Hand-over note, after a visit to a distributor with three high-bay warehouses

They count stock by battery-free UHF tags. Their fixed readers reach only the nearest racks, and people with hand readers do the rest at night. They want a small camera quadcopter that carries a UHF relay: it flies along the aisles, passes the reader's query on to the tags and returns their replies, so that each tag can be found and located.

What they need:
- Tags read with the craft 40 m from the reader, at 902 to 928 MHz, with the replies' phase kept.
- 22 minutes in the air with the relay working, on 11.1 V packs, at 78 W on average. One bay of their charging cabinet gives that back, so two packs in turn keep a craft flying.
- 200 g of payload in all, the relay included. They may add sensors.
- At most 650 g at take-off with the relay. It parks in a bay 425 x 425 mm and 125 mm high, propellers turning.
- A live picture ahead and straight down without turning the craft, steady enough to read shelf labels.
- It holds height and place indoors, and uses satellite positioning in the yard on dry days.
- It lands on concrete, over scraps up to 20 mm high.
- Pickers change packs and broken propellers without tools, within a minute. A propeller of the wrong hand must not go on.
- Their leads are micro-USB for service and SMA for radio tests; their tablets use 2.4 and 5 GHz Wi-Fi.
- Whatever encloses the cells meets UL 94 V-0.

Volume is 50,000 a year. Factory cost has to stay under 230 euros, relay included.

We make small moulded electrical goods. Our tools take one side slide at most, and assembly is by hand, with hand drivers.

---

**What the brief asks of lift, energy and radio**

I budget 500 g for the craft and 47 g for the relay with its fittings. That is 547 g, or 1.34 N per rotor. With all 200 g aboard it is 700 g, or 1.72 N per rotor.

At 915 MHz, 40 m costs 64 dB. A reader radiating 36 dBm leaves −28 dBm at the tag, too little to wake it. A relay sending 29 dBm from 2 m away (38 dB) gives −9 dBm. So the relay must amplify, and it must fly close to the racks.

**Decisions**

1. **Propeller size.** I take 152 mm, three blades. Rotor centres stand 230 mm apart across and 175 mm along, so neighbouring discs clear by 23 mm and a 78 mm lane stays free for the body. Propellers of 178 mm with the same lane would need 2 × 178 + 78 = 434 mm, more than the bay. Propellers of 127 mm need about 20% more ideal hover power.

2. **Relay on top, above the pack.** Under the belly it would cover the height sensor and the floor camera. On top, its 75 mm width stays inside the 78 mm lane, out of the propellers' inflow. Four tabs carry its antennas out to the corners. Two mirrored paths are to share the same synthesizers, so that their phase errors cancel; that circuit isn't in the model yet. The relay takes 5.5 V × 1.05 A = 5.8 W from a converter on the pack.

3. **One relay, several packs.** A relay fixed to every pack would have to be paid for with each spare pack. It sits on hook-and-loop tape and has a plug that opens to the left flank; only the cheap converter, its leads and plug, pad, band and loop tape stay on each pack.

4. **Isolate the body, not the camera.** The cells alone weigh 156 g, the camera 15 g. For the same natural frequency, rubber under the camera alone would have to be ten times softer. So pack, boards and camera ride together on four hollow natural-rubber dampers, 95 × 29 mm apart. A shoulder screw through each has a 7.8 mm head that can't pass the frame's 6.4 mm hole. Two pegs stop sideways knocks after 0.8 mm.

5. **Fixed wide-angle camera.** A gimbal adds motors, mass and cost. A 180° lens tilted 20° down sees from 70° above the horizon to past straight down, and the picture is panned by cropping. The front propellers show at its sides.

6. **Moulded frame.** Tubes and clamps cost hand labour. One PA6-GF30 moulding makes tub and four arms. At the root, 3.3 N × 105 mm gives about 5 MPa, so stiffness decides, not strength. A welded lid closes a box along each side of the tub against twist.

7. **Direct-drive motors.** By blade calculation a rotor needs 17 mN m at 7,500 rpm for 1.4 N, and 40 mN m at 11,600 rpm for 3.3 N. The motor gives 7.5 mN m/A: 22 mN m lasting at 3 A, 40 mN m at 5.4 A. At 547 g the front pair hovers at 19 mN m. Two 683 bearings carry the shaft; a wave washer preloads them with 3 N. Thrust goes through the E-clip into the lower one.

8. **Propellers that twist on.** A 40° turn takes the hub's three sprung barbs past three studs. Opening takes 80 mN m, twice the motor's peak. A ground cone on the shaft centres the hub, and ramps under the studs' heads hold it there with 40 N/mm × 0.3 mm = 12 N. Clockwise motors have a longer shaft, meant to keep a closed anticlockwise hub off. The shafts alone would still let a clockwise hub lock on a short one, and the craft would tip over at take-off. So the clockwise hub's skirt reaches 1.3 mm lower, and a lip round the anticlockwise motors' flux rings holds it up by 1 mm. Its top then stands 0.5 mm above the undersides of the studs' heads, and it can't turn under them.

9. **Pack on rails.** Three cells in series, 2,700 mAh, hold 30 Wh. At 78 W they give 7 A and are rated for 21.6 A. The pack slides forward on the board cover's rails until its plug is home, and a sprung bolt drops in. A finger lifts the bolt 2 mm against a spring of at most 5.9 N.

10. **Aluminium cooling plate.** Magnesium would save about a third of its mass; I choose A380 for cost. The processor's 3.4 W crosses a 14 × 14 × 1.1 mm pad of 3 W/mK with a 6 K rise. A 20 mm fan moves air over the plate.

11. **Feet that carry the Wi-Fi antennas.** Each front foot holds a printed antenna away from the boards. Between the feet the lowest points, the damper screws' heads, stand 24.7 mm off the floor.

**Making, at 50,000 a year**

- Injection moulded: frame, lid and feet in PA6-GF30; propellers in PA6; nose shell, chin, collar, bezel, carrier and lamp housing in PC-ABS; board cover, tray, shell and tail cap in PC-ABS V0; lens in PC; latch in acetal; band in PVC. Walls are drafted, no tool needs more than one slide, and edges where mould halves shut on each other lean 3° or more where there is room.
- Pressed: dampers, wire keepers and foot tips in natural rubber; the relay's foam pad.
- Die-cast in A380: motor bases, rotor tops, cooling plate. Bearing seats and the shaft's bore are turned afterwards.
- Turned: shafts in 420 stainless, flux rings in S235.
- Cold-headed with rolled threads: studs and damper screws.
- Coiled: latch spring.
- Circuit boards in FR4: main, tail, relay, link antennas.
- Bought: stators, magnets, bearings, cells, protection module, converter, cameras, sonar, satellite receiver, fan, connectors, standard screws.

**Leads**

Each motor's three wires lie in the arm's open underside behind rubber keepers, then in a loop under the floor that lets the plug come right out. The plugs stand in two open bays with room for a 12 mm finger. The antennas' coaxial cables share the front arms and come up through the front bay to the top of the main board.

**Assembly and service**

1. Build and balance each rotor; slide its shaft through the bearings by hand; fit shim and clip.
2. Weld the lid; screw on the motors from below and lay their wires into cups and arms; then fit feet and keepers.
3. Button in the dampers, lower on the plate with its tail lamp, drive the damper screws.
4. Fit the main board, plug in antennas and motors, then add fan, cover and camera carrier.
5. Fit chin and nose shell with two screws.
6. Glue in the cells, weld the pack, add converter, band, pad and relay; slide it home.
7. Twist on the propellers.

A motor comes off with its foot, keepers and three screws, without opening the body.

**Check against the brief**

- Reading at 40 m, phase kept: to be tested. From −28 to 29 dBm the relay must add 57 dB, and I estimate only 30 dB of loss between its antennas, so its filters must hold back more than the other 27 dB.
- 22 minutes at 78 W: missed, by my estimate. 30 Wh / 78 W is 23 minutes to empty, with no landing reserve. Adding up the parts, I estimate 592 g, not 547 g. That adds 6 W at the shafts, so at least 84 W and about 21 minutes. The front motors then hover at 19 × 592 / 547 = 20.6 mN m, close under their lasting 22; at 650 g it would be 22.6, so larger cells can't go in without longer stators. Larger cells must bring the missing minutes and a reserve, their size worked out with their own mass inside 650 g. As the average then rises further above 78 W, I ask the buyer: can a charging bay give back more?
- 200 g payload: missed for a whole flight. Peak thrust is 13.2 N against 7.3 N at 745 g (the 592 g estimate with another 153 g), but the front motors need 25.9 mN m and can hold 22. It is a ceiling for short flights. A whole flight needs longer stators, worked out for 200 g on top of the larger cells; they add mass themselves.
- 650 g: open. I estimate 592 g as drawn; whether the 58 g that are left will do for both the larger cells and the longer stators must be worked out, and the craft then weighed.
- Parking bay: met, 327 × 382 × 111 mm.
- View ahead and down: met. Steadiness: to be tested. I estimate the frame's twist mode near 40 Hz, which the rotors pass at 2,400 rpm on run-up.
- Holding height and place: sonar, floor camera and satellite receiver are fitted; to be tested.
- 20 mm scraps: met, 24.7 mm.
- Changes without tools: met. Within a minute: to be tested, since the relay must move too.
- Wrong-hand propeller: met for a clockwise hub, not shown for an anticlockwise one. The long shaft lifts that by 1.45 mm, but at its sprung middle: 1.45 mm × 40 N/mm = 58 N of hand pressure could still lock it. A longer shaft tip must be worked out, then tried by hand. The lip holds a clockwise one up by 1 mm, and anything over 0.5 mm keeps it from turning under the studs' heads; that costs a second flux ring.
- Micro-USB and SMA: met, though the USB socket is reached from below. Wi-Fi: to be tested.
- UL 94 V-0: grade chosen; to be tested at the 1.2 mm wall.
- One slide: met as drawn; the feet take one, for their screw holes. Hand assembly: met for the screws; three ultrasonic welds and the motors' press fits need small machines. That stays open: production must agree to them, or these joints must change.
- 230 euros: not costed; parts, tools and labour must be priced before release. The aluminium plate, moulded frame, fixed camera and shared relay serve it.

**Cells, stators, longer shaft tips and relay circuit: not yet drawn**

The model that follows still has the old cells, stators and shaft tips, and no relay circuit. All four hold up its release.

design.py (build123d, millimetres) builds the pieces and their assembly, and ends with product, the parts list, where each made piece names the folder of its shop programs. Its other words: bodies: what moves as one, the first standing still; joins: how the copies of a body hold; joints: a tree, each at 0 in the pose drawn; after: joints that move first; stops: copies that meet at the end of a range; springs: their two ends; cables: drawn only; order: each copy with the way it comes from, and how far; show: about six seconds of the product at work; comes_out: pulls right out; yearly: how many are made in a year; spec: the ratings, loads, sizes and flows of such a product; drives: what moves each axis; tools: tool points with their payload; balances: it walks, flies, swims or balances. Part 1 of 3:

FILE: design.py
"""Warehouse RFID inventory quadcopter: a camera quadcopter with a UHF relay board on its battery.
The nose points to -x. Heights are given from the floor; the pieces of a rotor and its foot have +x outward along their arm."""

import functools
import math
from bisect import bisect
from itertools import accumulate

from build123d import *


DRAFT = 1
WALL = 1.2
CORNER_R, ROOT_R = 0.6, 0.3  # inside the mouldings: between walls, and at the roots of ribs
SHUT_OFF, LEAST_SHUT_OFF = 4, 3  # the lean of an edge where the halves of a mould shut on each other, and where room is short
M2, M2_CLEAR, M2_CORE = 2, 2.2, 1.6
TAPPING_CLEAR, TAPPING_PILOT, TAPPING_BOSS = 2.4, 1.8, 4.4
WELL_IN, WELL_OUT = 5.3, 7.4  # a screw's well at its floor
WASHER_D, WASHER_T = 5, 0.3  # ISO 7089 M2, under every head that bears on PC-ABS

# Rotors: heading of the arm, angle of the first blade, sense (+1 anticlockwise from above)
MOTOR_X, MOTOR_Y = 87.5, 115
FRONT_ARM, REAR_ARM = 111, 61
ROTORS = {
    "front left": (-MOTOR_X, -MOTOR_Y, -FRONT_ARM, 63, 1),
    "front right": (-MOTOR_X, MOTOR_Y, FRONT_ARM, 87, -1),
    "rear right": (MOTOR_X, MOTOR_Y, REAR_ARM, 63, 1),
    "rear left": (MOTOR_X, -MOTOR_Y, -REAR_ARM, 1, -1),
}

# Cross frame
FRAME_WALL = 1.5
TUB_X, TUB_HALF, TUB_R = (-66, 48.5), 23, 7
TUB_Z0, TUB_WAIST, TUB_Z1 = 28, 30, 39
TUB_FLOOR = TUB_Z0 + FRAME_WALL
TUB_BEAM = 2.6  # the end walls carry the arms' moment from side to side
LID_Z, LID_LEDGE = TUB_Z1 - WALL, 0.6  # the welded lid makes the tub a box, stiff against twist
STOP_PEGS, STOP_D, STOP_Z, STOP_PLAY = [(-57, 0), (12, 0)], 4.4, 36.5, 0.8
DAMPER_CLEAR, SENSOR_CLEAR = 1.4, 3  # the lid's room round the dampers, and round sonar and floor camera
BAYS, BAY_HALF, BAY_R = [(-54.5, -7), (7.3, 38.5)], 12.5, 7  # open from below: a 12 mm finger fits before and behind each motor plug
COAMING_X = (-47.5, 31.2)  # walls round the bays stand up to the lid and close a box along each side
ARM_ROOT, ARM_TIP = (-115, 19, 36.6), (-8, 9.9, 47.8)  # place along the arm, width, top
ARM_RISE = (-92, -17)  # the underside climbs between these
ARM_RIBS, ARM_WEBS = (-80, -58, -36), (3, 1.3)  # the side walls thicken towards the root
GUSSET = -22
ROOT_BLENDS = [[(-65.3, 18.5), (-60.5, 21.5), (-63.4, 30)], [(47.8, 18), (45, 21.5), (49.3, 29)]]  # from the end walls into the arms
SEAT_D, SEAT_Z0, SEAT_Z = 24, 40, 42
CUP_D, CUP_BORE = 20, 16.8
WIRE_WAY, RIB_T, NOTCH_DROP, PHASE_D, COAX_D = 4.2, 1.2, 2.7, 1.1, 0.81  # the ribs' notches end so far under the arm's top
KEEPER, KEEPER_CHEEK = (3, 6, 2.8), 0.9  # a rubber plug shuts each notch under the wires
PEG_R, PEG_ANGLES, PEG_D, PEG_H = 8.8, (60, 300), 1.5, 1.3  # two pegs take a motor one way only
FOOT_Z = 33
FOOT_SCREWS = [(-5.2, -4.6), (-5.2, 4.6)]
DAMPERS = [(x, y) for x in (-56, 39) for y in (-14.5, 14.5)]
DAMPER_NECK, DAMPER_HEAD, DAMPER_BELLY, DAMPER_BORE, DAMPER_END = 6.4, 8, 9.6, 4.2, TUB_Z0 - 1.8
DAMPER_SPIGOT, CATCH_D, CATCH_HEAD, CATCH_THREAD, CATCH_KEY = 1.5, 3, (7.8, 1.5), 3.8, (1.5, 1)  # a shoulder screw runs free through each damper; its head can't pass the frame
SONAR_X, SONAR_D, FLOOR_CAMERA_X, FLOOR_LENS_D = -18, 16, 40.5, 7
USB_AT, USB, USB_WAY = (0, -15), (7.5, 2.5, 5), (12.5, 9)  # the service socket, and the way to it for a micro-USB plug

# Feet: (x of the outer face, its half width, x of the crease, its half width) at the top and on the floor
FOOT_FLANGE, TIP_Z, TIP_KEY = 1.8, 4, (3, 1.5)
FRONT_FOOT = ((12.2, 8.3, 4, 10), (17, 4.6, 14.5, 5.3))
FRONT_HEEL = [(-8.6, FOOT_Z), (-8.6, 30.5), (-1.5, 28.3), (2.4, 24), (12.3, 0)]
REAR_FOOT = ((11.6, 9.4, 11.5), (17.5, 16.6, 6.8))  # its outer face is an arc from crease to crease
REAR_HEEL = [(-1, FOOT_Z), (-1, 30), (14.2, 0)]
STRIP_T, STRIP_SINK, STRIP_Z = 0.8, 1.2, (7, 39.8)  # link antenna: thickness, depth under the foot's face, ends
STRIP_HALF = (3.8, 7)
LUG_Z, LUG_LONG = (9, 23), 4

# Motor, nine teeth and twelve magnets
SHAFT_D, SHAFT_NECK, SHAFT_Z0, CLIP_GROOVE, CLIP_T, SHIM_T = 3, 2.4, 40, 2.3, 0.6, 0.3
CONE_Z, CONE_ANGLE, SHAFT_TIP = 60.1, 30, 1.5  # the neck ends in a ground cone, which centres the propeller: its foot, half angle and small end
WAVE_GAP = 0.5  # a crest-to-crest wave washer of three turns, 0.9 free and 0.27 solid, takes up 0.2 each way and loads the bearings with 3 N
BEARING_D, BEARING_W, BEARING_RING, BALL_D = 7, 3, 4.3, 1.2  # 683 ZZ
JOURNAL_D = SHAFT_D - 0.01  # the shaft slides through both inner rings by hand, so the wave washer can load them
BASE_D, BASE_RIM, BASE_LUG_Z, BASE_SHOULDER, BASE_TOP = 22.4, 1.6, 46, 48.5, 55.5
MOTOR_SCREW_R = 6
STATOR_D, STATOR_BORE, STATOR_H, TEETH = 18.5, 9, 6, 9
MAGNETS, MAGNET_IN, MAGNET_Z, MAGNET_ARC, COMB_H = 12, 19, (48, 55), 23, 1.2
ROTOR_D, RING_BORE, RING_Z = 23, 21, (47.5, 56)  # a wall of 1 carries the magnets' flux below the steel's knee
ROTOR_TOP, SPOKE_T = 59.6, 1.8
STUD_R, STUD_ANGLE, STUD_THREAD, STUD_LONG, STUD_NECK, STUD_HEAD = 7.5, 13, 1.6, 2.6, 2.2, (3.6, 1.1)
THREAD_RELIEF = 0.5  # under the shoulders of studs and damper screws, the hole is bored to the thread's full size and takes its run-out

# Propeller; blade rows: radius, leading and trailing edge across, their heights, thickness
HUB_D, HUB_BORE, HUB_Z, HUB_DRAFT = 26.2, 23.5, (49.5, 61.2), 0.8
SKIRT_MORE, LIP_D, LIP_Z = 1.3, 25, (48.4, 49.2)  # the clockwise hub's skirt reaches lower; a lip on the anticlockwise motors' flux rings holds it up by 1, too high to lock
HUB_FLOAT = 0.2  # the hub's roof stands clear of the rotor, so that no scatter jams it
SLIT, FINGER_W, FINGER_SPAN = 0.7, 1.6, (-26, 52)  # the twist lock's sprung finger
DETENT, DETENT_ANGLES = 0.45, (-22, -9.5, -7.2, -5.6)  # its barb: foot of the ramp, both ends of the crest, foot of the steep back
CLAMP_H = 0.5  # ramps draw the hub down under the studs' heads
HUB_PRELOAD = 0.3  # the roof's middle hangs on three spring arms; drawn as moulded, its seat lies so far into the shaft's cone
GATE_PAD = 6.8  # the sprue is cut off flush with it
TWIST, WINDOW_ANGLE, WINDOW_Z, WINDOW_R = 40, 53, 56.6, 10.8
BLADE = [(9, 4.4, -5.8, 58.9, 50.8, 2.4), (20, 6.8, -8.2, 59.1, 51, 1.9), (31, 8.5, -9.7, 58.8, 52.2, 1.6), (42, 9.3, -10, 58.5, 53.4, 1.3),
         (53, 8.9, -9.1, 58.3, 54.5, 1.15), (64, 7.6, -7.5, 58.1, 55.5, 1.05), (75.8, 5.2, -5.2, 57.8, 56.3, 0.95)]
BLEND, BLEND_SUNK = (2, 1.4, 1), 0.1  # the fillet round a blade's root: along the blade, beside its edges and on its faces; how deep its ends lie buried
ROOT_MARGIN = BLEND[1] + 0.6  # the mould parts so far beside a blade's edges, clear of the fillet
BLADE_EDGE, CAMBER = 0.6, 0.02  # by blade elements, 1.4 N for 17 mN m at 7,500 rpm, and 3.3 N for 40 mN m at 11,600

# Cooling plate and main board
PLATE_Z0, PLATE_WALL, BOARD_Z, BOARD_T = 41, 1.5, 47, 1.2
PLATE_FLOOR, BOARD_TOP = PLATE_Z0 + PLATE_WALL, BOARD_Z + BOARD_T
PLATE_PLAN = [(-87.5, 19.5), (-71, 19.5), (-62, 25.5), (53, 25.5)]
BOARD_PLAN = [(-85.3, 17.3), (-70.3, 17.3), (-61.3, 23.3), (49.5, 23.3)]
PLATE_END = PLATE_PLAN[-1][0]
COVER_SCREWS = [(x, y) for x in (-41, 45.5) for y in (-19, 19)]
CARRIER_SCREWS = [(x, s * y) for x, y in ((-74, 14), (-54, 19.6)) for s in (-1, 1)]
FAN_X, FAN, FAN_H, FAN_BORE = -74, 20, 6, 17
FAN_SCREWS = [(FAN_X - 8, -8), (FAN_X + 8, 8)]
PIN_D, FAN_PINS, EDGE_PINS = 2, [(x, -y) for x, y in FAN_SCREWS], (28, 22.7)  # the plate's pins locate the board and the fan
KEY, COVER_KEYS, CARRIER_KEYS = (2.4, 1), [(-34, 21.8), (38, 21.8)], [(-74, 16.4), (-54, 22)]  # keys in notches of the board's edges locate cover and carrier: x, inner y
SOCKET_X, SOCKET_Y = (-40, 24), 5.3  # the motors' sockets lie across the craft, their latches towards its middle
MOTOR_SOCKETS = {name: (SOCKET_X[x > 0], math.copysign(SOCKET_Y, y)) for name, (x, y, *_) in ROTORS.items()}
SOCKET, SOCKET_DEEP, SOCKET_PITCH, PLUG_GRIP, PLUG_BARB = (10, 5.8, 9.5), 4.5, 2.5, 7, 0.5
PLUG_WINDOW, PLUG_WINDOWS = (13, 2 * BAY_HALF), [(x, 0) for x in SOCKET_X]  # the sockets reach down through plate and lid
COAX_X, COAX_Y, COAX_NOTCH_Y = -47.5, 16.3, 21.8  # the antennas' U.FL sockets stand on top of the board; their cables come up through notches in its edges
COAX_SOCKET, COAX_PLUG = (2.6, 0.35, 2, 1.25), (2.8, 2.3, 3.2, 1.7)  # Hirose U.FL: base and its height, ring and its height; cap, mated height, reach and height of the crimp
CHIP_X, CHIP, CHIP_T, PAD_T = 3, 15, 1.4, 1.1  # the pad as squeezed from 1.5
FIN_X, FIN_PITCH = 24, 4.5
BATTERY_SOCKET_X, PLUG_Z, PLUG = (-62.5, -50.5), 58, (16, 5)

# Board cover and battery
COVER_X, COVER_Z, RAIL_HALF, SKIRT_HALF = (-47.5, 60), 53.2, 24.6, 22.9
WAIST = 43  # the body's widest line
BODY_HALF, BODY_TOP, BODY_FULL = 29.3, 88.2, 3.8
BATTERY_X, CAP_X, TAIL_X, SKIRT_Z = -45, 54.7, 62, 47.5
STRIPE_HALF, STRIPE_H = 14.6, 0.7
TRAY_Z = COVER_Z + 0.2
TRAY_TOP = TRAY_Z + WALL
HOOKS_X, HOOK_LONG, HOOK_RAMP, RAIL_TAPER = (-28, 36), 14, (4.5, 1.5), (9, 2.5)  # lead-ins: length, and how far they lead
CELL, CELL_X, MODULE_X = (88, 36, 8.6), 7, -39.5
BULKHEAD_Y, BULKHEAD_Z, BUTTRESS = 11, 59.5, 9  # between the module and the cells
TAP_AT, NOTCH_X = (-38, -26), -35.8  # the relay's leads leave the case here
TAIL_WALL, PANEL_SINK, NUB = 1.7, 0.5, (5.5, 50.4, 53)  # the nub over the lamp: width, foot, tip
GRIP_HALF, GRIP_Z, LATCH_TRAVEL, THUMB_RIB_Z = 8.3, (63.6, 74.3), 2, 60.3
LATCH_HALF, LATCH_T, LATCH_PLAY, BOLT_HALF, BOLT_T, BOLT_Z = 10, 1.6, 0.35, 5, 2.6, 52
SPRING_D, SPRING_WIRE, SPRING_Z, SPRING_FITTED, SPRING_FREE = 4.5, 0.45, 77.5, 7.5, 11  # 3.8 N fitted, 5.9 N lifted

# Tail lamp: half widths at the bottom and the top, heights
LENS_HALF, LENS_Z, BUTTON_TRAVEL = (8.7, 10.3), (31.6, 47), 0.3
LAMP_END, LAMP_BOARD_T, SWITCH_H = 61, 1, 2.5
CUSHION_D, CUSHION_T = 2.5, 1  # a foam dot, squeezed from 1.5, takes up the tolerances between lens and switch
LAMP_MID = sum(LENS_Z) / 2
LAMP_SCREWS, LAMP_EAR = [(-6.6, 44.2), (6.6, 44.2)], (15.2, 44.2)

# Nose rows: x at the waist, half width, top, bottom, fullness, forward lean of the section
NOSE = [(-44.8, 28, 87, 28, 3.8, 0), (-56, 28, 86.2, 28, 3.7, 0), (-66, 27.6, 84.3, 28, 3.4, 2), (-77, 26.6, 81.3, 28, 3.05, 6),
        (-87, 25.1, 77.8, 28.5, 2.75, 11), (-98, 22.6, 73.2, 29.5, 2.5, 16), (-108, 19.2, 67.5, 31.5, 2.3, 20)]
NOSE_WALL, SHELL_END, CHIN_END, CHIN_FULL, COLLAR_STEP = 1.3, -52, -71, 2.7, 54
COLLAR_EDGE = [(-70.5, WAIST), (-71, 54), (-73.5, 68), (-71, 79), (-66.5, 84.5), (-63, 90)]
CAMERA_TILT, LENS_RISE, FISHEYE_D = NOSE[-1][5], 7, 23
CAMERA_BACK, CAMERA_BOX, CAMERA_SCREWS = -16, 18, [(-6, 5), (6, 5)]
DECK_Z, DECK_T, PLINTH_X, PLINTH_Z, GPS = 58, 1.4, -62, 66, 18
NOSE_SCREWS, SHELL_RIB_X, CHIN_RIB_X = [(-92.5, -15.6), (-92.5, 15.6)], -59, -77
CHIN_TONGUES, TONGUE_H = [(-73.5, 25.5), (-97.5, 21.1)], 2.5  # x and outer y; they line up the shell's edge with the chin's
CAMERA_SOCKET, RECEIVER_SOCKET = (7, 2.4, 1), (5, 1.7, 2.5)  # on the modules, in the open when the carrier is down: width, height, depth

# Relay
RELAY, RELAY_T, RELAY_TAB = (100, 75), 1.6, (20, 7.5)
RELAY_X, RELAY_Z, RELAY_PITCH = -8.3, 96.4, 4
SMA_AT = [(x, y) for x in (-44.5, 44.5) for y in (-31, 31)]
AERIAL, AERIAL_AT = (16, 3, 1.7), [(x, y) for x in (-60.5, 60.5) for y in (-33.75, 33.75)]
HEADERS = [(17.5, -34.5, 0), (5.5, 34.5, 0), (35.5, -4, 90), (45.5, -3, 90)]
RELAY_PAD_X, RELAY_PAD_HALF = (-38, 20), 12
TAPE, TAPE_X = (52, 20, 1.2), -1  # hook-and-loop tape: the relay moves from pack to pack
RELAY_SOCKET, RELAY_PLUG, RELAY_MOUTH = (7.9, 6, 5.5), (5.8, 6.85, 4.5), (-8, -22.5)  # JST PH, two poles; it opens to the left flank
TAG, TAG_AT = (25, 9, 3), (-15, 25)  # the reference tag under the relay
BAND_T, BAND_TOP_Y = 1.2, -18.6
BAND_EDGE = [(15.5, 49.5), (15.5, 58), (13, 67), (6, 74), (0, 79.5), (-3, 84), (-4, 88)]
BAND_FRONT, BULGE_END, BULGE_Z, BULGE_H = -38.5, -7, 39.8, 3.6
CONVERTER, CONVERTER_AT = (20, 10, 3.2), (-23.5, 47.5)

LOW = (Align.CENTER, Align.CENTER, Align.MIN)
HIGH = (Align.CENTER, Align.CENTER, Align.MAX)
AFT = Plane.YZ  # for pieces moulded along the body: their x is the craft's y, their y its z


def tan(degrees):
    return math.tan(math.radians(degrees))


def level(z):
    return Plane.XY.offset(z)


def polar(r, degrees):
    return r * math.cos(math.radians(degrees)), r * math.sin(math.radians(degrees))


def between(a, b, t):
    return tuple(p + (q - p) * t for p, q in zip(a, b))


def both_sides(half):
    """A closed outline from its half on the +y side."""
    return [*((x, -y) for x, y in half), *half[::-1]]


def boss(d, z0, z1, draft=DRAFT, mode=Mode.ADD):
    """A round feature at each current location: d across at z0, narrowing by its draft towards z1."""
    far = d - 2 * abs(z1 - z0) * tan(draft)
    ends = (d, far) if z1 > z0 else (far, d)
    with Locations((0, 0, min(z0, z1))):
        if draft:
            Cone(ends[0] / 2, ends[1] / 2, abs(z1 - z0), align=LOW, mode=mode)
        else:
            Cylinder(d / 2, abs(z1 - z0), align=LOW, mode=mode)


def pin(d, z0, z1):
    """A locating pin at each current location, with a lead-in at its tip."""
    r = d / 2 - (z1 - z0) * tan(DRAFT)
    add(turned([(0, z0), (d / 2, z0), (r, z1 - 0.3), (r - 0.2, z1), (0, z1)]))


def prism(near, far, r=0):
    """The flat-sided solid between two polygons, its long edges rounded to r."""
    sides = [(a, b, d, c) for a, b, c, d in zip(near, near[1:] + near[:1], far, far[1:] + far[:1])]
    solid = Solid(Shell([Face(Wire.make_polygon(corners)) for corners in (near, far, *sides)]))
    middles = [(Vector(a) + Vector(b)) / 2 for a, b in zip(near, far)]
    return solid.fillet(r, [e for e in solid.edges() if any((e.center() - m).length < 1e-4 for m in middles)]) if r else solid


def drafted(points, z0, z1, draft=DRAFT, r=0):
    """A solid from an outline at z0 to z1, its sides leaning in by the draft and its corners rounded to r."""
    outline = [Vector(*p) for p in points]
    sides = list(zip(outline, outline[1:] + outline[:1]))
    turn = math.copysign(1, sum(a.cross(b).Z for a, b in sides))
    inward = [Vector(0, 0, turn).cross(b - a).normalized() for a, b in sides]
    mitres = [(m + n) / (1 + m.dot(n)) for m, n in zip(inward[-1:] + inward[:-1], inward)]
    return prism(*([p + m * inset + Vector(0, 0, z) for p, m in zip(outline, mitres)] for z, inset in ((z0, 0), (z1, abs(z1 - z0) * tan(draft)))), r)


def slab(x, y, z, draft=DRAFT, r=0):
    """A drafted block over the spans x and y, full size at z[0]; a single number is a half width."""
    (x0, x1), (y0, y1) = ((s if isinstance(s, tuple) else (-s, s)) for s in (x, y))
    return drafted([(x0, y0), (x1, y0), (x1, y1), (x0, y1)], *z, draft, r)


def span(middle, size):
    return middle - size / 2, middle + size / 2


def side_profile(points, half):
    """An outline in x and z, drawn out to both sides."""
    return Solid.extrude(Face(Wire.make_polygon([(x, -half, z) for x, z in points])), (0, 2 * half, 0))


def arch(half, high, full, base=0):
    """The body's section above its waist (below it, if high is negative): a superellipse that leans in by the draft."""
    lean, turns = abs(high) * tan(1.2), [k * math.pi / 400 for k in range(401)]
    rise = [math.sin(t) ** (2 / full) if 0 < k < 400 else 0 for k, t in enumerate(turns)]
    fine = [Vector((half - lean * r) * math.copysign(abs(math.cos(t)) ** (2 / full), math.cos(t)), base + (high - base) * r) for t, r in zip(turns, rise)]
    run = [0, *accumulate((b - a).length for a, b in zip(fine, fine[1:]))]
    spots = [(bisect(run, s := run[-1] * k / 16) - 1, s) for k in range(1, 16)]
    points = [fine[0], *(fine[i] + (fine[i + 1] - fine[i]) * ((s - run[i]) / (run[i + 1] - run[i])) for i, s in spots), fine[-1]]
    ways = [Vector(-lean, way * high).normalized() * (run[-1] / 16) for way in (1, -1)]
    return Edge.make_spline(points, ways, parameters=list(range(17)), scale=False)


def closed(edge):
    return Wire([edge, Edge.make_line(edge @ 1, edge @ 0)])


def lying_at(z):
    """Picks the edges that lie level at z."""
    return lambda edge: all(abs((edge @ t).Z - z) < 1e-3 for t in (0, 0.5, 1))


def inside_corners(solid, *picks):
    """The picked edges at which two faces of a solid meet in a sharp inside corner."""
    normals = {}
    for face in solid.faces():
        for edge in face.edges():
            if all(pick(edge) for pick in picks):
                normals.setdefault(edge, []).append(face.normal_at(edge @ 0.5))
    return [edge for edge, (a, *_, b) in ((e, n) for e, n in normals.items() if len(n) > 1) if a.dot(b) < 0.7 and solid.is_inside(edge @ 0.5 + (a - b) * 0.02)]


# ---------------------------------------------------------------- frame and feet

def arm_place(name):
    x, y, heading = ROTORS[name][:3]
    return Location((x, y, 0), (0, 0, heading))


def arm_row(u):
    """Width and top of an arm at u."""
    return between(ARM_ROOT, ARM_TIP, (u - ARM_ROOT[0]) / (ARM_TIP[0] - ARM_ROOT[0]))[1:]


def arm_underside(u):
    return TUB_WAIST + (SEAT_Z0 - TUB_WAIST) * min(max((u - ARM_RISE[0]) / (ARM_RISE[1] - ARM_RISE[0]), 0), 1)


def arm_bar(inset=0):
    """An arm as a solid bar with rounded shoulders that reaches down below the frame; with an inset, the channel in it."""
    ends = []
    for (u, width, top), web in zip((ARM_ROOT, ARM_TIP), ARM_WEBS):
        half, top, low = width / 2 - 0.2 - inset * web / FRAME_WALL, top - inset, TUB_Z0 - 2
        foot = half + (top - low) * tan(1.5)
        ends.append([(u, -foot, low), (u, foot, low), (u, half, top), (u, -half, top)])
    return prism(*ends, 2 - inset)


def under_arm(half=16):
    """All that lies below an arm's lower edge."""
    low = TUB_Z0 - 3
    return side_profile([(ARM_ROOT[0] - 1, low), (ARM_ROOT[0] - 1, TUB_WAIST), (ARM_RISE[0], TUB_WAIST), (ARM_RISE[1], SEAT_Z0), (half, SEAT_Z0), (half, low)], half)


def tub_room(floor=TUB_FLOOR):
    top = TUB_Z1 + 4
    grow = (top - TUB_Z1) * tan(2) - FRAME_WALL
    ends = grow + FRAME_WALL - TUB_BEAM
    return slab((TUB_X[0] - ends, TUB_X[1] + ends), TUB_HALF + grow, (top, floor), 2, TUB_R - FRAME_WALL)


def arm_channel(inset=FRAME_WALL):
    """The wire channel under an arm, which ends short of the motor."""
    end, cup = -SEAT_D / 2 - 0.6 - inset, -CUP_D / 2 + 0.8
    return arm_bar(inset).cut(side_profile([(end - 0.4, SEAT_Z0 + 10), (end, SEAT_Z0), (cup, SEAT_Z0), (cup, TUB_Z0 - 3), (0, TUB_Z0 - 3), (0, SEAT_Z0 + 10)], 10))


def arm(front):
    with BuildPart() as part:
        add(arm_bar())
        add(under_arm(), mode=Mode.SUBTRACT)
        with BuildPart():  # gusset
            root, tip = (arm_row(u)[0] / 2 - 0.25 for u in (GUSSET - 2, ARM_TIP[0]))
            add(drafted(both_sides([(GUSSET - 2, root), (ARM_TIP[0], tip)]), SEAT_Z0 + 0.5, FOOT_Z))
            add(side_profile([(GUSSET - 4, SEAT_Z0 + 1), (GUSSET + 7, FOOT_Z + 2), (GUSSET + 16, FOOT_Z + 0.5), (GUSSET + 16, FOOT_Z - 1), (GUSSET - 4, FOOT_Z - 1)], 8), mode=Mode.SUBTRACT)
        add(arm_channel(), mode=Mode.SUBTRACT)
        add(slab((-SEAT_D / 2 - 0.2, 0), 8, (SEAT_Z, SEAT_Z + 8), -3), mode=Mode.SUBTRACT)  # room for the motor
        boss(SEAT_D, SEAT_Z0, SEAT_Z)
        boss(CUP_D, SEAT_Z0, FOOT_Z)
        boss(CUP_BORE + 0.2, FOOT_Z - 1, SEAT_Z0, mode=Mode.SUBTRACT)
        with Locations(*FOOT_SCREWS):
            boss(TAPPING_BOSS + 0.2, SEAT_Z0, FOOT_Z)
            boss(TAPPING_PILOT + 0.1, FOOT_Z, SEAT_Z0, 0.5, Mode.SUBTRACT)
        add(slab((-CUP_D / 2 - 1, -7), WIRE_WAY / 2 + 0.1, (FOOT_Z - 1, SEAT_Z0)), mode=Mode.SUBTRACT)  # wires in
        gap = STRIP_HALF[1] + 0.4 if front else WIRE_WAY / 2 + 0.1
        add(slab((3, CUP_D / 2 + 1), gap, (FOOT_Z - 1, SEAT_Z0)), mode=Mode.SUBTRACT)  # wires out, past the antenna in front
        add(slab((SEAT_D / 2 - 1, SEAT_D), WIRE_WAY / 2, (SEAT_Z0 - 1, SEAT_Z + 1), -DRAFT), mode=Mode.SUBTRACT)
        with Locations(level(SEAT_Z)):
            Hole(3.6, SEAT_Z - SEAT_Z0)  # the shaft's clip turns in here
            with PolarLocations(MOTOR_SCREW_R, 3, 60):
                Hole(M2_CLEAR / 2, SEAT_Z - SEAT_Z0)
        with Locations(*(polar(PEG_R, angle) for angle in PEG_ANGLES)):
            pin(PEG_D, SEAT_Z, SEAT_Z + PEG_H)
        for u in ARM_RIBS:  # ribs against twist, notched for the wires
            width, top = arm_row(u)
            rib = slab(span(u, RIB_T), width / 2 - 0.9, (top - 1, arm_underside(u) + 0.6))
            add(rib.cut(slab(span(u, 4), WIRE_WAY / 2, (TUB_Z0, top - NOTCH_DROP))))
            fillet(inside_corners(part.part, lambda e: abs(e.center().X - u) < RIB_T and e.bounding_box().size.X < 0.3), ROOT_R)
    return part.part


def lid_outline(z0, z1, play, draft):
    ends = TUB_BEAM - LID_LEDGE + play
    return slab((TUB_X[0] + ends, TUB_X[1] - ends), TUB_HALF - FRAME_WALL + LID_LEDGE - play, (z0, z1), draft, TUB_R - FRAME_WALL)


def tub_outside(z0, z1, draft):
    return slab(TUB_X, TUB_HALF + 0.2, (z0, z1), draft, TUB_R)


def root_wall(name):
    """The tub's wall runs on across an arm's channel, and there its draft faces down."""
    return tub_outside(TUB_WAIST, TUB_Z1, -DRAFT) & arm_bar(FRAME_WALL / 2).moved(arm_place(name))


def bays(more=0, draft=-0.5, z=(TUB_Z0, LID_Z)):
    return [slab((x0 - more, x1 + more), BAY_HALF + more, z, draft, BAY_R + more) for x0, x1 in BAYS]


def tub_windows():
    """What floor and lid both have: air slots under the processor, and the way to the service socket."""
    with BuildSketch() as sketch:
        with GridLocations(4, 0, 3, 1):
            SlotOverall(14, 2, rotation=90)
        with Locations(USB_AT):
            RectangleRounded(*USB_WAY, 2)
    return sketch.sketch


def in_tub(edge):
    """Picks the edges of the tub's floor, and those that rise from it."""
    return min((edge @ t).Z for t in (0, 1)) < TUB_FLOOR + 1e-3


def make_cross_frame():
    arms = {front: arm(front) for front in (True, False)}
    with BuildPart() as part:
        add(tub_outside(TUB_WAIST, TUB_Z1, DRAFT))
        add(tub_outside(TUB_WAIST, TUB_Z0, 22))
        for name in ROTORS:
            add(arms["front" in name].moved(arm_place(name)))
            add(root_wall(name))
        for blend, side in ((blend, side) for blend in ROOT_BLENDS for side in (-1, 1)):
            add(drafted([(x, side * y) for x, y in blend], TUB_WAIST, TUB_WAIST + 6))
        add(tub_room(), mode=Mode.SUBTRACT)
        add(lid_outline(LID_Z, TUB_Z1 + 4, 0, -2), mode=Mode.SUBTRACT)
        with BuildPart():  # coamings and the side boxes' end walls
            add(bays(FRAME_WALL, 0.5, (TUB_FLOOR, LID_Z)))
            for x in COAMING_X:
                add(slab(span(x, 2 * FRAME_WALL), TUB_HALF - 1, (TUB_FLOOR, LID_Z), 0.5))
            add(slab(COAMING_X, TUB_HALF, (TUB_FLOOR, LID_Z), 0.5), mode=Mode.INTERSECT)
        fillet(inside_corners(part.part, in_tub), FRAME_WALL / 2)
        add(bays(), mode=Mode.SUBTRACT)
        with Locations(*DAMPERS):
            boss(DAMPER_NECK + 0.8, TUB_FLOOR, TUB_FLOOR - 0.45, 45, Mode.SUBTRACT)  # lead-in
        with BuildSketch(level(TUB_Z0)):  # the floor's openings
            add(tub_windows())
            with Locations(*DAMPERS):
                Circle(DAMPER_NECK / 2)
            with Locations((FLOOR_CAMERA_X - 1, 0)):
                RectangleRounded(11, 12, 3)
        extrude(amount=FRAME_WALL, mode=Mode.SUBTRACT)
    return part.part


def make_frame_lid():
    with BuildPart() as part:
        add(lid_outline(TUB_Z1, LID_Z, 0.02, 3))
        with BuildSketch(level(LID_Z)):
            add(tub_windows())
            with Locations(*PLUG_WINDOWS):
                RectangleRounded(*PLUG_WINDOW, 2)
            with Locations(*STOP_PEGS):
                Circle(STOP_D / 2 + STOP_PLAY)
            with Locations(*DAMPERS):
                Circle(DAMPER_BELLY / 2 + DAMPER_CLEAR)
            with Locations((SONAR_X, 0)):
                Circle(SONAR_D / 2 + SENSOR_CLEAR)
            with Locations((TUB_X[1], 0)):  # open to the rear edge
                SlotOverall(2 * (TUB_X[1] - FLOOR_CAMERA_X + SENSOR_CLEAR) + FLOOR_LENS_D, FLOOR_LENS_D + 2 * SENSOR_CLEAR)
        extrude(amount=WALL, mode=Mode.SUBTRACT)
    return part.part


def make_wire_keeper():
    long, wide, high = KEEPER
    with BuildPart() as part:
        with BuildSketch():
            Rectangle(long, WIRE_WAY)
            with GridLocations(long - KEEPER_CHEEK, 0, 2, 1):
                RectangleRounded(KEEPER_CHEEK, wide, 0.3)  # cheeks astride the rib
        extrude(amount=-high)
        chamfer(part.faces().sort_by(Axis.Z)[-1].edges(), 0.2)
        Box(long, COAX_D + 0.1, COAX_D + 0.1, align=HIGH, mode=Mode.SUBTRACT)  # for the antenna's cable
    return part.part


def foot_row(foot, z):
    return between(foot[1], foot[0], z / FOOT_Z)


def front_leg():
    """The front foot with its tip, as one solid."""
    wires = []
    for z in (0, FOOT_Z):
        face, face_half, crease, crease_half = foot_row(FRONT_FOOT, z)
        wires.append(Wire.make_polygon([(x, y, z) for x, y in both_sides([(crease - 15, crease_half - 1.6), (crease, crease_half), (face, face_half)])]))
    return Solid.make_loft(wires, ruled=True) & side_profile([*FRONT_HEEL, (20, 0), (20, FOOT_Z)], 15)


def rear_leg(inset=0):
    """The rear foot with its tip, as one solid; with an inset, the hollow that opens towards the body."""
    wires = []
    for z in (0, FOOT_Z):
        face, crease, half = foot_row(REAR_FOOT, z)
        half, back = half - inset * 1.3, 26 * tan(0.8) * (1 if inset else -1)
        a, b, c, d = ((x - inset, y, z) for x, y in ((crease, half), (crease - 26, half + back), (crease - 26, -half - back), (crease, -half)))
        wires.append(Wire([Edge.make_three_point_arc(d, (face - inset, 0, z), a), *(Edge.make_line(p, q) for p, q in ((a, b), (b, c), (c, d)))]))
    leg = Solid.make_loft(wires, ruled=True)
    return leg if inset else leg & side_profile([*REAR_HEEL, (20, 0), (20, FOOT_Z)], 15)


def tip_room():
    """What the rubber tip takes of a leg: its end, and a key that stands up into the foot."""
    return slab((0, 20), 10, (-1, TIP_Z), 0).fuse(slab((0, 20), TIP_KEY[0] / 2, (TIP_Z - 1, TIP_Z + TIP_KEY[1]), 0))


def outward(x, y, z, draft=DRAFT):
    """A block that runs along x, full size at x[0]."""
    return slab(y, z, x, draft).moved(AFT.location)


def strip_plane():
    """The link antenna's outer face, from its lower end: x across, y up along the foot."""
    lean = (FRONT_FOOT[1][0] - FRONT_FOOT[0][0]) / FOOT_Z
    return Plane((foot_row(FRONT_FOOT, STRIP_Z[0])[0] - STRIP_SINK, 0, STRIP_Z[0]), (0, 1, 0), (1, 0, lean))


def strip_half(y):
    return STRIP_HALF[0] + (STRIP_HALF[1] - STRIP_HALF[0]) * y / (STRIP_Z[1] - STRIP_Z[0])


def strip_outline(y0, y1, more):
    return [(-strip_half(y0) - more, y0), (strip_half(y0) + more, y0), (strip_half(y1) + more, y1), (-strip_half(y1) - more, y1)]


def front_foot_pocket():
    """The antenna's bed, and the hollow behind it."""
    bed = drafted(strip_outline(-0.1, 30, 0.2), 2, -STRIP_T - 0.25).moved(strip_plane().location)
    sill = outward((18, 14.1), strip_half(0) + 0.2, (STRIP_Z[0] - 0.3, LUG_Z[0]))
    hollow = outward((18, -4), 10, (12, FOOT_Z + 2)) & drafted(strip_outline(3, 30, -0.8), 2, -16, 2).moved(strip_plane().location)
    return bed.fuse(sill, hollow & side_profile([(0, FOOT_Z + 1), (0, 29.3), (3.9, 24.8), (11, 7.5), (20, 7.5), (20, FOOT_Z + 1)], 15))


def lug_windows():
    """The windows behind the lugs, through which the mould forms them; sill and lintel lean, as the halves shut there."""
    behind, windows = slab(20, (-10, 40), (-30, 0), 0).moved(strip_plane().location), []
    for z in LUG_Z:
        tip = foot_row(FRONT_FOOT, z)[0] - STRIP_SINK
        (x0, m0), (x1, m1) = ((x, 0.2 + (tip - x) * tan(LEAST_SHUT_OFF)) for x in (-2, 18))
        taper = side_profile([(x0, z - m0), (x1, z - m1), (x1, z + LUG_LONG + m1), (x0, z + LUG_LONG + m0)], 10)
        windows.append(outward((-2, 18), strip_half(z + LUG_LONG - STRIP_Z[0]) + 0.6, (z - 2, z + LUG_LONG + 2)) & taper & behind)
    return windows


def under_flange(floor):
    """From floor up to a foot's flange, both drafted towards the body."""
    roof = [(x, FOOT_Z - FOOT_FLANGE + (FOOT_SCREWS[0][0] - x) * tan(0.6)) for x in (20, -20)]
    return side_profile([(-20, floor - 40 * tan(DRAFT)), (20, floor), *roof], 15)


def foot_top():
    """What both feet have at the top: a tab that centres the foot in the arm's cup, and two screw holes."""
    add(slab((-8, -6.8), 2, (FOOT_Z - 1, FOOT_Z + 1.5)))
    with Locations(*FOOT_SCREWS):
        boss(TAPPING_CLEAR + 0.05, FOOT_Z, FOOT_Z - FOOT_FLANGE - 0.1, mode=Mode.SUBTRACT)


def make_front_foot():
    with BuildPart() as part:
        add(front_leg())
        add(tip_room(), mode=Mode.SUBTRACT)
        add(front_foot_pocket(), mode=Mode.SUBTRACT)
        add(lug_windows(), mode=Mode.SUBTRACT)
        for z, side in ((z, side) for z in LUG_Z for side in (-1, 1)):
            y = z - STRIP_Z[0]
            edge = strip_half(y + LUG_LONG / 2)
            lug = [(side * x, y + v) for x, v in ((edge + 0.7, 0), (edge - 1.1, 1), (edge - 1.1, LUG_LONG - 1), (edge + 0.7, LUG_LONG))]
            add(drafted(lug, 0, STRIP_SINK - 0.1, 8).moved(strip_plane().location))
        add(drafted([(-1.2, -0.5), (1.2, -0.5), (0.7, 1.4), (-0.7, 1.4)], -STRIP_T - 0.5, 0.3, 8).moved(strip_plane().location))  # key
        add(outward((-12, -2.7), 7.2, (24, FOOT_Z)) & under_flange(24), mode=Mode.SUBTRACT)  # room for the screw heads
        foot_top()
    return part.part


def rear_foot_hollow(inset=FRAME_WALL):
    hollow = (rear_leg(inset) & under_flange(TIP_Z + TIP_KEY[1] + 1.7)).solid()
    return hollow.fillet(inset / 2, hollow.edges() - hollow.faces().sort_by(Axis.X)[0].edges())


def make_rear_foot():
    with BuildPart() as part:
        add(rear_leg())
        add(tip_room(), mode=Mode.SUBTRACT)
        add(rear_foot_hollow(), mode=Mode.SUBTRACT)
        add(drafted(both_sides([(-10.2, 3.5), (-7.5, 7.8), (0, 10.6)]), FOOT_Z, FOOT_Z - 3, 0).cut(under_flange(0)))  # heel
        foot_top()
    return part.part


def make_tip(leg):
    with BuildPart() as part:
        add(leg)
        add(tip_room(), mode=Mode.INTERSECT)
        fillet(part.faces().sort_by(Axis.Z)[0].edges(), 1.1)
    return part.part


def make_front_tip():
    return make_tip(front_leg())


def make_rear_tip():
    return make_tip(rear_leg())


def link_antenna_outline():
    """Notched at the top for the motor's wires, and at the bottom for the foot's key."""
    high = STRIP_Z[1] - STRIP_Z[0]
    half = [(1.3, 0), (strip_half(0), 0), (strip_half(high), high), (WIRE_WAY / 2, high), (WIRE_WAY / 2, high - 5.5)]
    return [(0.9, 1.7), *half, *((-x, y) for x, y in half[::-1]), (-0.9, 1.7)]


def make_link_antenna():
    with BuildPart() as part:
        with BuildSketch():
            Polygon(*link_antenna_outline(), align=None)
        extrude(amount=STRIP_T)
    return part.part


def damper_bore():
    """Half section of the damper's hollow."""
    r = DAMPER_BORE / 2
    return [(r, DAMPER_END), (r, TUB_FLOOR + 1), (r + 0.4, TUB_FLOOR + 2), (r + 0.4, PLATE_Z0 - 4), (r, PLATE_Z0 - 2), (r, PLATE_Z0 - 0.4), (r + 0.4, PLATE_Z0)]


def make_damper():
    neck, head, belly = DAMPER_NECK / 2, DAMPER_HEAD / 2, DAMPER_BELLY / 2
    with BuildPart() as part:
        with BuildSketch(Plane.XZ):
            with BuildLine():
                Polyline((belly - 0.4, PLATE_Z0), *damper_bore()[::-1], (neck - 0.2, DAMPER_END), (head, TUB_Z0 - 0.4), (head, TUB_Z0), (neck, TUB_Z0), (neck, TUB_FLOOR), (belly - 0.4, TUB_FLOOR))
                ThreePointArc((belly - 0.4, TUB_FLOOR), (belly, (TUB_FLOOR + PLATE_Z0) / 2), (belly - 0.4, PLATE_Z0))
            make_face()
        revolve(axis=Axis.Z)
    return part.part


CATCH_SHOULDER = PLATE_Z0 - DAMPER_SPIGOT - DAMPER_END


def damper_screw_profile(thread=M2):
    (head, high), tip = CATCH_HEAD, -CATCH_SHOULDER - CATCH_THREAD
    return [(0, tip), (thread / 2 - 0.2, tip), (thread / 2, tip + 0.25), (thread / 2, -CATCH_SHOULDER), (CATCH_D / 2, -CATCH_SHOULDER), (CATCH_D / 2, 0),
            (head / 2, 0), (head / 2, high - 0.8), (head / 2 - 1.8, high), (0, high)]


def make_damper_screw():
    with BuildPart() as part:
        add(turned(damper_screw_profile()))
        with BuildSketch(level(CATCH_HEAD[1])):
            RegularPolygon(CATCH_KEY[0] / 2, 6, major_radius=False)
        extrude(amount=-CATCH_KEY[1], mode=Mode.SUBTRACT)
    return part.part


# ---------------------------------------------------------------- motor and propeller

def turned(points):
    """A solid of revolution from its half section (radius, height)."""
    return Solid.revolve(Face(Wire.make_polygon([(r, 0, z) for r, z in points])), 360, Axis.Z)


BASE_TUBE, BASE_WAIST, PEG_HOLE = 10.2, 5.6, PEG_H + 0.3
STATOR_SEAT, BEARING_SEAT = STATOR_BORE - 0.04, BEARING_D - 0.01  # bonded; pressed


def base_spokes():
    """The motor base below its tube, as cast: a rim on three humped spokes."""
    with BuildPart() as part:
        boss(BASE_D, SEAT_Z, SEAT_Z + BASE_RIM, 3)
        boss(BASE_D - 3.4, SEAT_Z, SEAT_Z + BASE_RIM, -5, Mode.SUBTRACT)
        hump = side_profile([(0, SEAT_Z), (0, BASE_LUG_Z), (8, BASE_LUG_Z), (9.5, BASE_LUG_Z - 0.9), (10.7, SEAT_Z + BASE_RIM - 0.2), (10.7, SEAT_Z)], 5)
        with PolarLocations(0, 3, 60):
            add(slab((3.6, 12), 2.3, (SEAT_Z, BASE_LUG_Z + 1), 3) & hump)
    return part.part


def make_motor_base():
    seat, waist = BEARING_SEAT / 2, BASE_WAIST / 2
    with BuildPart() as part:
        add(base_spokes())
        boss(BASE_TUBE, SEAT_Z, BASE_SHOULDER, 2)
        add(turned([(0, BASE_SHOULDER), (STATOR_SEAT / 2, BASE_SHOULDER), (STATOR_SEAT / 2, BASE_TOP - 0.3), (STATOR_SEAT / 2 - 0.3, BASE_TOP), (0, BASE_TOP)]))
        add(turned([(0, SEAT_Z), (seat + 0.3, SEAT_Z), (seat, SEAT_Z + 0.3), (seat, SEAT_Z + BEARING_W), (waist, SEAT_Z + BEARING_W),
                    (waist, BASE_TOP - BEARING_W), (seat, BASE_TOP - BEARING_W), (seat, BASE_TOP - 0.3), (seat + 0.3, BASE_TOP), (0, BASE_TOP)]), mode=Mode.SUBTRACT)
        with Locations(level(BASE_LUG_Z)), PolarLocations(MOTOR_SCREW_R, 3, 60):
            Hole(M2 / 2, BASE_LUG_Z - SEAT_Z)
        with Locations(*(polar(PEG_R, angle) for angle in PEG_ANGLES)):
            add(turned([(0, SEAT_Z), (M2_CORE / 2, SEAT_Z), (M2_CORE / 2, SEAT_Z + PEG_HOLE), (0, SEAT_Z + PEG_HOLE + M2_CORE / 2 / tan(59))]), mode=Mode.SUBTRACT)
    return part.part


TOOTH_W, YOKE_R, SHOE_R = 1.6, 5.4, 8.5


def make_stator_core():
    with BuildPart() as part:
        with BuildSketch(level(BASE_SHOULDER)):
            Circle(STATOR_D / 2)
            Circle(SHOE_R, mode=Mode.SUBTRACT)
            with PolarLocations(SHOE_R, TEETH, 180 / TEETH):
                Rectangle(3, 1.4, mode=Mode.SUBTRACT)
            with PolarLocations((YOKE_R + SHOE_R) / 2, TEETH):
                Rectangle(SHOE_R - YOKE_R + 0.6, TOOTH_W)
            Circle(YOKE_R)
            Circle(STATOR_BORE / 2, mode=Mode.SUBTRACT)
        extrude(amount=STATOR_H)
        chamfer([e for e in part.edges().filter_by(GeomType.CIRCLE) if abs(e.radius - STATOR_BORE / 2) < 0.01], 0.25)
    return part.part


def make_winding():
    with BuildPart() as part:
        with BuildSketch(Plane.YZ.offset(YOKE_R + 0.1)):
            with Locations((0, BASE_SHOULDER + STATOR_H / 2)):
                RectangleRounded(3.7, STATOR_H + 2.4, 1.4)
                Rectangle(TOOTH_W, STATOR_H, mode=Mode.SUBTRACT)
        coil = extrude(amount=SHOE_R - YOKE_R - 0.35, mode=Mode.PRIVATE)
        with PolarLocations(0, TEETH):
            add(coil)
        add(turned([(6, BASE_SHOULDER - 1.6), (7.4, BASE_SHOULDER - 1.6), (7.4, BASE_SHOULDER - 0.8), (6, BASE_SHOULDER - 0.8)]))  # links between the coils
    return part.part


def make_magnet():
    with BuildPart() as part:
        with BuildSketch(Plane.XZ):
            with Locations((MAGNET_IN / 2, MAGNET_Z[0])):
                Rectangle((RING_BORE - MAGNET_IN) / 2 - 0.03, MAGNET_Z[1] - MAGNET_Z[0] - 0.05, align=Align.MIN)
        revolve(axis=Axis.Z, revolution_arc=MAGNET_ARC)
    return part.part


def make_flux_ring():
    with BuildPart() as part:
        with BuildSketch(level(RING_Z[0])):
            Circle(ROTOR_D / 2)
            Circle(RING_BORE / 2, mode=Mode.SUBTRACT)
        extrude(amount=RING_Z[1] - RING_Z[0])
        chamfer(part.edges().group_by(Axis.Z)[-1], 0.2)
    return part.part


def make_lipped_flux_ring():
    """For the anticlockwise motors: its lip keeps a clockwise hub from locking."""
    inside = (RING_BORE + ROTOR_D) / 4
    with BuildPart() as part:
        add(make_flux_ring())
        add(turned([(inside, LIP_Z[0]), (LIP_D / 2, LIP_Z[0]), (LIP_D / 2, LIP_Z[1]), (inside, LIP_Z[1])]))
    return part.part


SHAFT_BORE = SHAFT_NECK - 0.02  # pressed up to the shaft's shoulder
THRUST_Z, COMB_Z = BASE_TOP + WAVE_GAP, MAGNET_Z[1] - COMB_H
RIM_Z, RIM_BORE, SPIGOT_D = RING_Z[1] + 1.2, 18.8, RING_BORE - 0.05
SPOKE_Z, HUB_BOSS_D, HUB_BOSS_Z, STUD_BOSS_Z = ROTOR_TOP - SPOKE_T, 7, THRUST_Z + 0.3, ROTOR_TOP - 3

def rotor_spider():
    """The rotor top as cast above its spigot: rim, three spokes, hub and stud bosses."""
    with BuildPart() as part:
        with BuildSketch(level(RIM_Z)):
            Circle(ROTOR_D / 2 - 0.1)
            with PolarLocations(12.5, 3, 60):
                Circle(7.9, mode=Mode.SUBTRACT)
        extrude(amount=ROTOR_TOP - RIM_Z, taper=3)
        boss(RIM_BORE, RIM_Z, SPOKE_Z, 30, Mode.SUBTRACT)
        add(turned([(RIM_BORE / 2, RIM_Z), (RIM_BORE / 2 + 0.1, RING_Z[1]), (ROTOR_D / 2, RING_Z[1]), (ROTOR_D / 2, RIM_Z)]))
        boss(HUB_BOSS_D, SPOKE_Z, HUB_BOSS_Z, 3)
        with PolarLocations(STUD_R, 3):
            boss(4.2, SPOKE_Z, STUD_BOSS_Z, 3)
    return part.part


def comb(outside):
    """The flux ring's spigot with the given outside; twelve teeth on its end space the magnets."""
    with BuildPart() as part:
        add(turned([(RIM_BORE / 2 + 0.1, RING_Z[1]), (RIM_BORE / 2 + 0.2, COMB_Z), *outside]))
        pocket = [polar(r, angle) for r, angle in ((9, -0.2), (12, -0.2), (12, MAGNET_ARC + 0.2), (9, MAGNET_ARC + 0.2))]
        with PolarLocations(0, MAGNETS):
            add(drafted(pocket, MAGNET_Z[1], COMB_Z - 0.1, -2), mode=Mode.SUBTRACT)
    return part.part


def make_rotor_top():
    with BuildPart() as part:
        add(rotor_spider())
        add(comb([(SPIGOT_D / 2 - 0.2, COMB_Z), (SPIGOT_D / 2, COMB_Z + 0.2), (SPIGOT_D / 2, RING_Z[1])]))
        boss(BEARING_RING, HUB_BOSS_Z, THRUST_Z, 0)  # bears on the wave washer
        with Locations(level(ROTOR_TOP)):
            Hole(SHAFT_BORE / 2, ROTOR_TOP - THRUST_Z)
            with PolarLocations(STUD_R, 3):
                Hole(STUD_THREAD / 2, ROTOR_TOP - STUD_BOSS_Z)
    return part.part


GROOVE_Z = (SEAT_Z - SHIM_T - CLIP_T, SEAT_Z - SHIM_T + 0.05)
CONE_TOP = CONE_Z + (SHAFT_NECK - SHAFT_TIP) / 2 / tan(CONE_ANGLE)
SHORT_SHAFT, LONG_SHAFT = CONE_TOP, CONE_TOP + 1.5


def make_shaft(top):
    r, neck, tip = JOURNAL_D / 2, SHAFT_NECK / 2, SHAFT_TIP / 2
    key_pin = [(tip, top - 0.2), (tip - 0.2, top)] if top > CONE_TOP else []
    with BuildPart() as part:
        with BuildSketch(Plane.XZ):
            Polygon((0, SHAFT_Z0), (r - 0.3, SHAFT_Z0), (r, SHAFT_Z0 + 0.3), (r, GROOVE_Z[0]), (CLIP_GROOVE / 2, GROOVE_Z[0]), (CLIP_GROOVE / 2, GROOVE_Z[1]),
                    (r, GROOVE_Z[1]), (r, THRUST_Z), (neck, THRUST_Z), (neck, CONE_Z), (tip, CONE_TOP), *key_pin, (0, top), align=None)
        revolve(axis=Axis.Z)
    return part.part


def make_short_shaft():
    return make_shaft(SHORT_SHAFT)


def make_long_shaft():
    return make_shaft(LONG_SHAFT)


HUB_ROOF, RAMP_TOP = ROTOR_TOP + HUB_FLOAT, HUB_Z[1] + CLAMP_H
STUD_GRIP, STUD_KEY = RAMP_TOP - ROTOR_TOP, (1.3, 0.7)


def stud_profile(thread=STUD_THREAD):
    head, high = STUD_HEAD[0] / 2, STUD_GRIP + STUD_HEAD[1]
    return [(0, -STUD_LONG), (thread / 2 - 0.15, -STUD_LONG), (thread / 2, 0.2 - STUD_LONG), (thread / 2, 0), (STUD_NECK / 2, 0), (STUD_NECK / 2, STUD_GRIP),
            (head, STUD_GRIP), (head, high - 0.6), (head - 0.25, high - 0.2), (head - 0.7, high), (0, high)]


def make_stud():
    with BuildPart() as part:
        add(turned(stud_profile()))
        with BuildSketch(level(STUD_GRIP + STUD_HEAD[1])):
            RegularPolygon(STUD_KEY[0] / 2, 6, major_radius=False)
        extrude(amount=-STUD_KEY[1], mode=Mode.SUBTRACT)
    return part.part


def mean_line(row, sense, count=8):
    """Points on a blade section's mean line from the trailing to the leading edge, each with half the thickness there."""
    r, lead, trail, lead_z, trail_z, thick = row
    out = []
    for k in range(count + 1):
        t = k / count
        swell = 4 * t * (1 - t)
        out.append((Vector(r, sense * (trail + (lead - trail) * t), trail_z + (lead_z - trail_z) * t + CAMBER * (lead - trail) * swell),
                    Vector(0, 0, BLADE_EDGE + (thick - BLADE_EDGE) * swell ** 0.7 * (0.8 + 0.4 * t)) / 2))
    return out


def blade_section(upper, lower):
    steps = list(range(len(upper)))
    return Wire([Edge.make_spline(upper, parameters=steps), Edge.make_line(upper[-1], lower[-1]), Edge.make_spline(lower[::-1], parameters=steps), Edge.make_line(lower[0], upper[0])])


def blade(sense):
    return Solid.make_loft([blade_section(*([p + h * side for p, h in mean_line(row, sense)] for side in (1, -1))) for row in BLADE])


def blade_fillet(sense):
    """The fillet round a blade's root: its sections lie on the hub's cone and step off it along a quarter ellipse."""
    def off_hub(p, off):
        return Vector(math.sqrt(((HUB_D + 0.2) / 2 - (p.Z - HUB_Z[0]) * tan(HUB_DRAFT) + off) ** 2 - p.Y ** 2), p.Y, p.Z)

    inner, outer = BLADE[:2]
    meet, wires = math.sqrt((HUB_D / 2) ** 2 - inner[2] ** 2), []  # where the trailing edge meets the hub
    for angle in range(0, 91, 15):
        along, across = polar(1, angle)
        off, wide, high = (size * (1 - share) - BLEND_SUNK for size, share in zip(BLEND, (along, across, across)))
        r, lead, trail, *rest = between(inner, outer, (meet + off - inner[0]) / (outer[0] - inner[0]))
        line = mean_line((r, lead + wide, trail - wide, *rest), sense)
        wires.append(blade_section(*([off_hub(p + (h + Vector(0, 0, high)) * side, off) for p, h in line] for side in (1, -1))))
    ends = [Face.make_surface_from_curves(upper, lower.reversed(True)) for upper, lower in (wire.edges().sort_by(SortBy.LENGTH)[2:] for wire in (wires[0], wires[-1]))]
    return Solid(Shell([*Shell.make_loft(wires).faces(), *ends]))


def under_blade(sense, rows, margin):
    """All that lies under a blade's mean line, a margin wider than the blade and spreading towards the floor."""
    wires, floor = [], HUB_Z[0] - 1
    for row in rows:
        line, out = [p for p, _ in mean_line(row, sense)], Vector(0, sense, 0)
        lead, trail = line[-1] + out * margin, line[0] - out * margin
        corners = [line[-1], lead, Vector(row[0], lead.Y + sense, floor), Vector(row[0], trail.Y - sense, floor), trail, line[0]]
        wires.append(Wire([Edge.make_spline(line, parameters=list(range(len(line)))), *(Edge.make_line(a, b) for a, b in zip(corners, corners[1:]))]))
    return Solid.make_loft(wires)


def blade_root(sense):
    """Under a blade the hub is drafted the other way."""
    with BuildPart() as part:
        boss(HUB_D + 0.3, *HUB_Z, -DRAFT)
        add(under_blade(sense, BLADE, ROOT_MARGIN), mode=Mode.INTERSECT)
    return part.part


def hub_windows(sense):
    return [slab((WINDOW_R - 0.2, 16), 4.4, (HUB_Z[1] + 1, WINDOW_Z), 3, 1.2).rotate(Axis.Z, sense * WINDOW_ANGLE + 120 * k) for k in range(3)]


def keyholes(sense):
    """Three curved slots, each with a mouth for the stud's head, and a finger whose barb holds the stud at the far end: with the ramps, 70 N mm to shut and 80 to open."""
    wide = STUD_NECK + 0.2
    edge = STUD_R - wide / 2
    outside, inside = edge + SLIT / 2, edge - FINGER_W - SLIT / 2
    with BuildSketch() as sketch:
        for k in range(3):
            def at(r, angle):
                return polar(r, 120 * k + sense * (STUD_ANGLE + angle))

            for r, start, end, across in ((STUD_R, -TWIST, 0, wide), (outside + 0.02, 0, FINGER_SPAN[1], SLIT), (inside, *FINGER_SPAN, SLIT)):
                SlotArc(Edge.make_three_point_arc(at(r, start), at(r, (start + end) / 2), at(r, end)), across)
            with Locations(at(STUD_R, -TWIST)):
                Circle(STUD_HEAD[0] / 2 + 0.2)
            SlotCenterPoint(at(edge - 0.6, FINGER_SPAN[0]), at(inside + 0.1, FINGER_SPAN[0]), SLIT + 0.1)  # frees the finger's tip
            crest = STUD_R - STUD_NECK / 2 + DETENT
            barb = [*map(at, (edge - 0.05, crest, crest, edge - 0.05), DETENT_ANGLES), at(edge - 0.5, DETENT_ANGLES[1])]
            Polygon(*barb[::-sense], align=None, mode=Mode.SUBTRACT)
    return sketch.sketch


def clamp_ramp(sense):
    """Outside the slot, the hub's top rises under the stud's head."""
    r, z = STUD_R + STUD_NECK / 2 + 0.1, HUB_Z[1]
    ramp = side_profile([(-3.6 * sense, z - 0.1), (-1.2 * sense, RAMP_TOP), (1.4 * sense, RAMP_TOP), (1.9 * sense, z - 0.1)], 0.9)
    return ramp.moved(Location((r + 0.6, 0, 0), (0, 0, 90))).rotate(Axis.Z, sense * STUD_ANGLE)


def cone_seat(pierced):
    """The seat on the shaft's cone: it has no play whatever the nylon's size, and holds the ramps up against the studs' heads with 12 N (40 N/mm)."""
    mouth, end = (SHAFT_NECK / 2 - (z - CONE_Z + HUB_PRELOAD) * tan(CONE_ANGLE) for z in (HUB_ROOF, CONE_TOP - HUB_PRELOAD - 0.15))
    top = RAMP_TOP if pierced else CONE_TOP + 0.05
    return turned([(0, HUB_ROOF), (mouth, HUB_ROOF), (end, CONE_TOP - HUB_PRELOAD - 0.15), (end - 0.01, top), (0, top)])


def make_propeller(sense):
    with BuildPart() as part:
        boss(HUB_D + 0.2, *HUB_Z, HUB_DRAFT)
        fillet(part.edges().sort_by(Axis.Z)[-1], 1.2)
        with PolarLocations(0, 3):
            add(blade(sense))
        with PolarLocations(0, 3):
            add(blade_root(sense))
        with PolarLocations(0, 3):
            add(blade_fillet(sense))
        boss(HUB_BORE, HUB_Z[0], HUB_ROOF, HUB_DRAFT, Mode.SUBTRACT)
        if sense < 0:  # the longer skirt, which a lipped flux ring holds up
            inner, outer, foot_z = HUB_BORE / 2, HUB_D / 2 + 0.1, HUB_Z[0] - SKIRT_MORE
            add(turned([(inner, HUB_Z[0]), (outer, HUB_Z[0]), (outer - SKIRT_MORE * tan(DRAFT), foot_z), (inner + SKIRT_MORE * tan(HUB_DRAFT), foot_z)]))
        with PolarLocations(0, 3):
            add(clamp_ramp(sense))
        boss(GATE_PAD, HUB_Z[1], RAMP_TOP, 20)
        add(hub_windows(sense), mode=Mode.SUBTRACT)
        extrude(level(HUB_ROOF) * keyholes(sense), amount=RAMP_TOP - HUB_ROOF, dir=(0, 0, 1), mode=Mode.SUBTRACT)
        add(cone_seat(pierced=sense < 0), mode=Mode.SUBTRACT)  # only the clockwise hand fits over a long shaft
    return part.part


def make_anticlockwise_propeller():
    return make_propeller(1)


def make_clockwise_propeller():
    return make_propeller(-1)


# ---------------------------------------------------------------- plate, boards and covers

PEDESTAL_Z, DAMPER_BOSS_Z = BOARD_Z - CHIP_T - PAD_T, PLATE_FLOOR + 1
LAMP_TAB = ((PLATE_END - 3, PLATE_END), 9.5, LENS_Z[0] + 0.5)  # span, half width, lower end
BOARD_SCREWS = COVER_SCREWS + CARRIER_SCREWS + FAN_SCREWS


def plate_outline(inset=0):
    (x0, y0), a, b, (x1, y1) = PLATE_PLAN
    return both_sides([(x0 + inset, y0 - inset), (a[0] + inset * 0.3, a[1] - inset), (b[0] + inset * 0.3, b[1] - inset), (x1 - 2 * inset, y1 - inset)])


TAIL_HOLES, TAIL_HOLE_DEEP = [*LAMP_SCREWS, *((side * LAMP_EAR[0], LAMP_EAR[1]) for side in (-1, 1))], 3.8
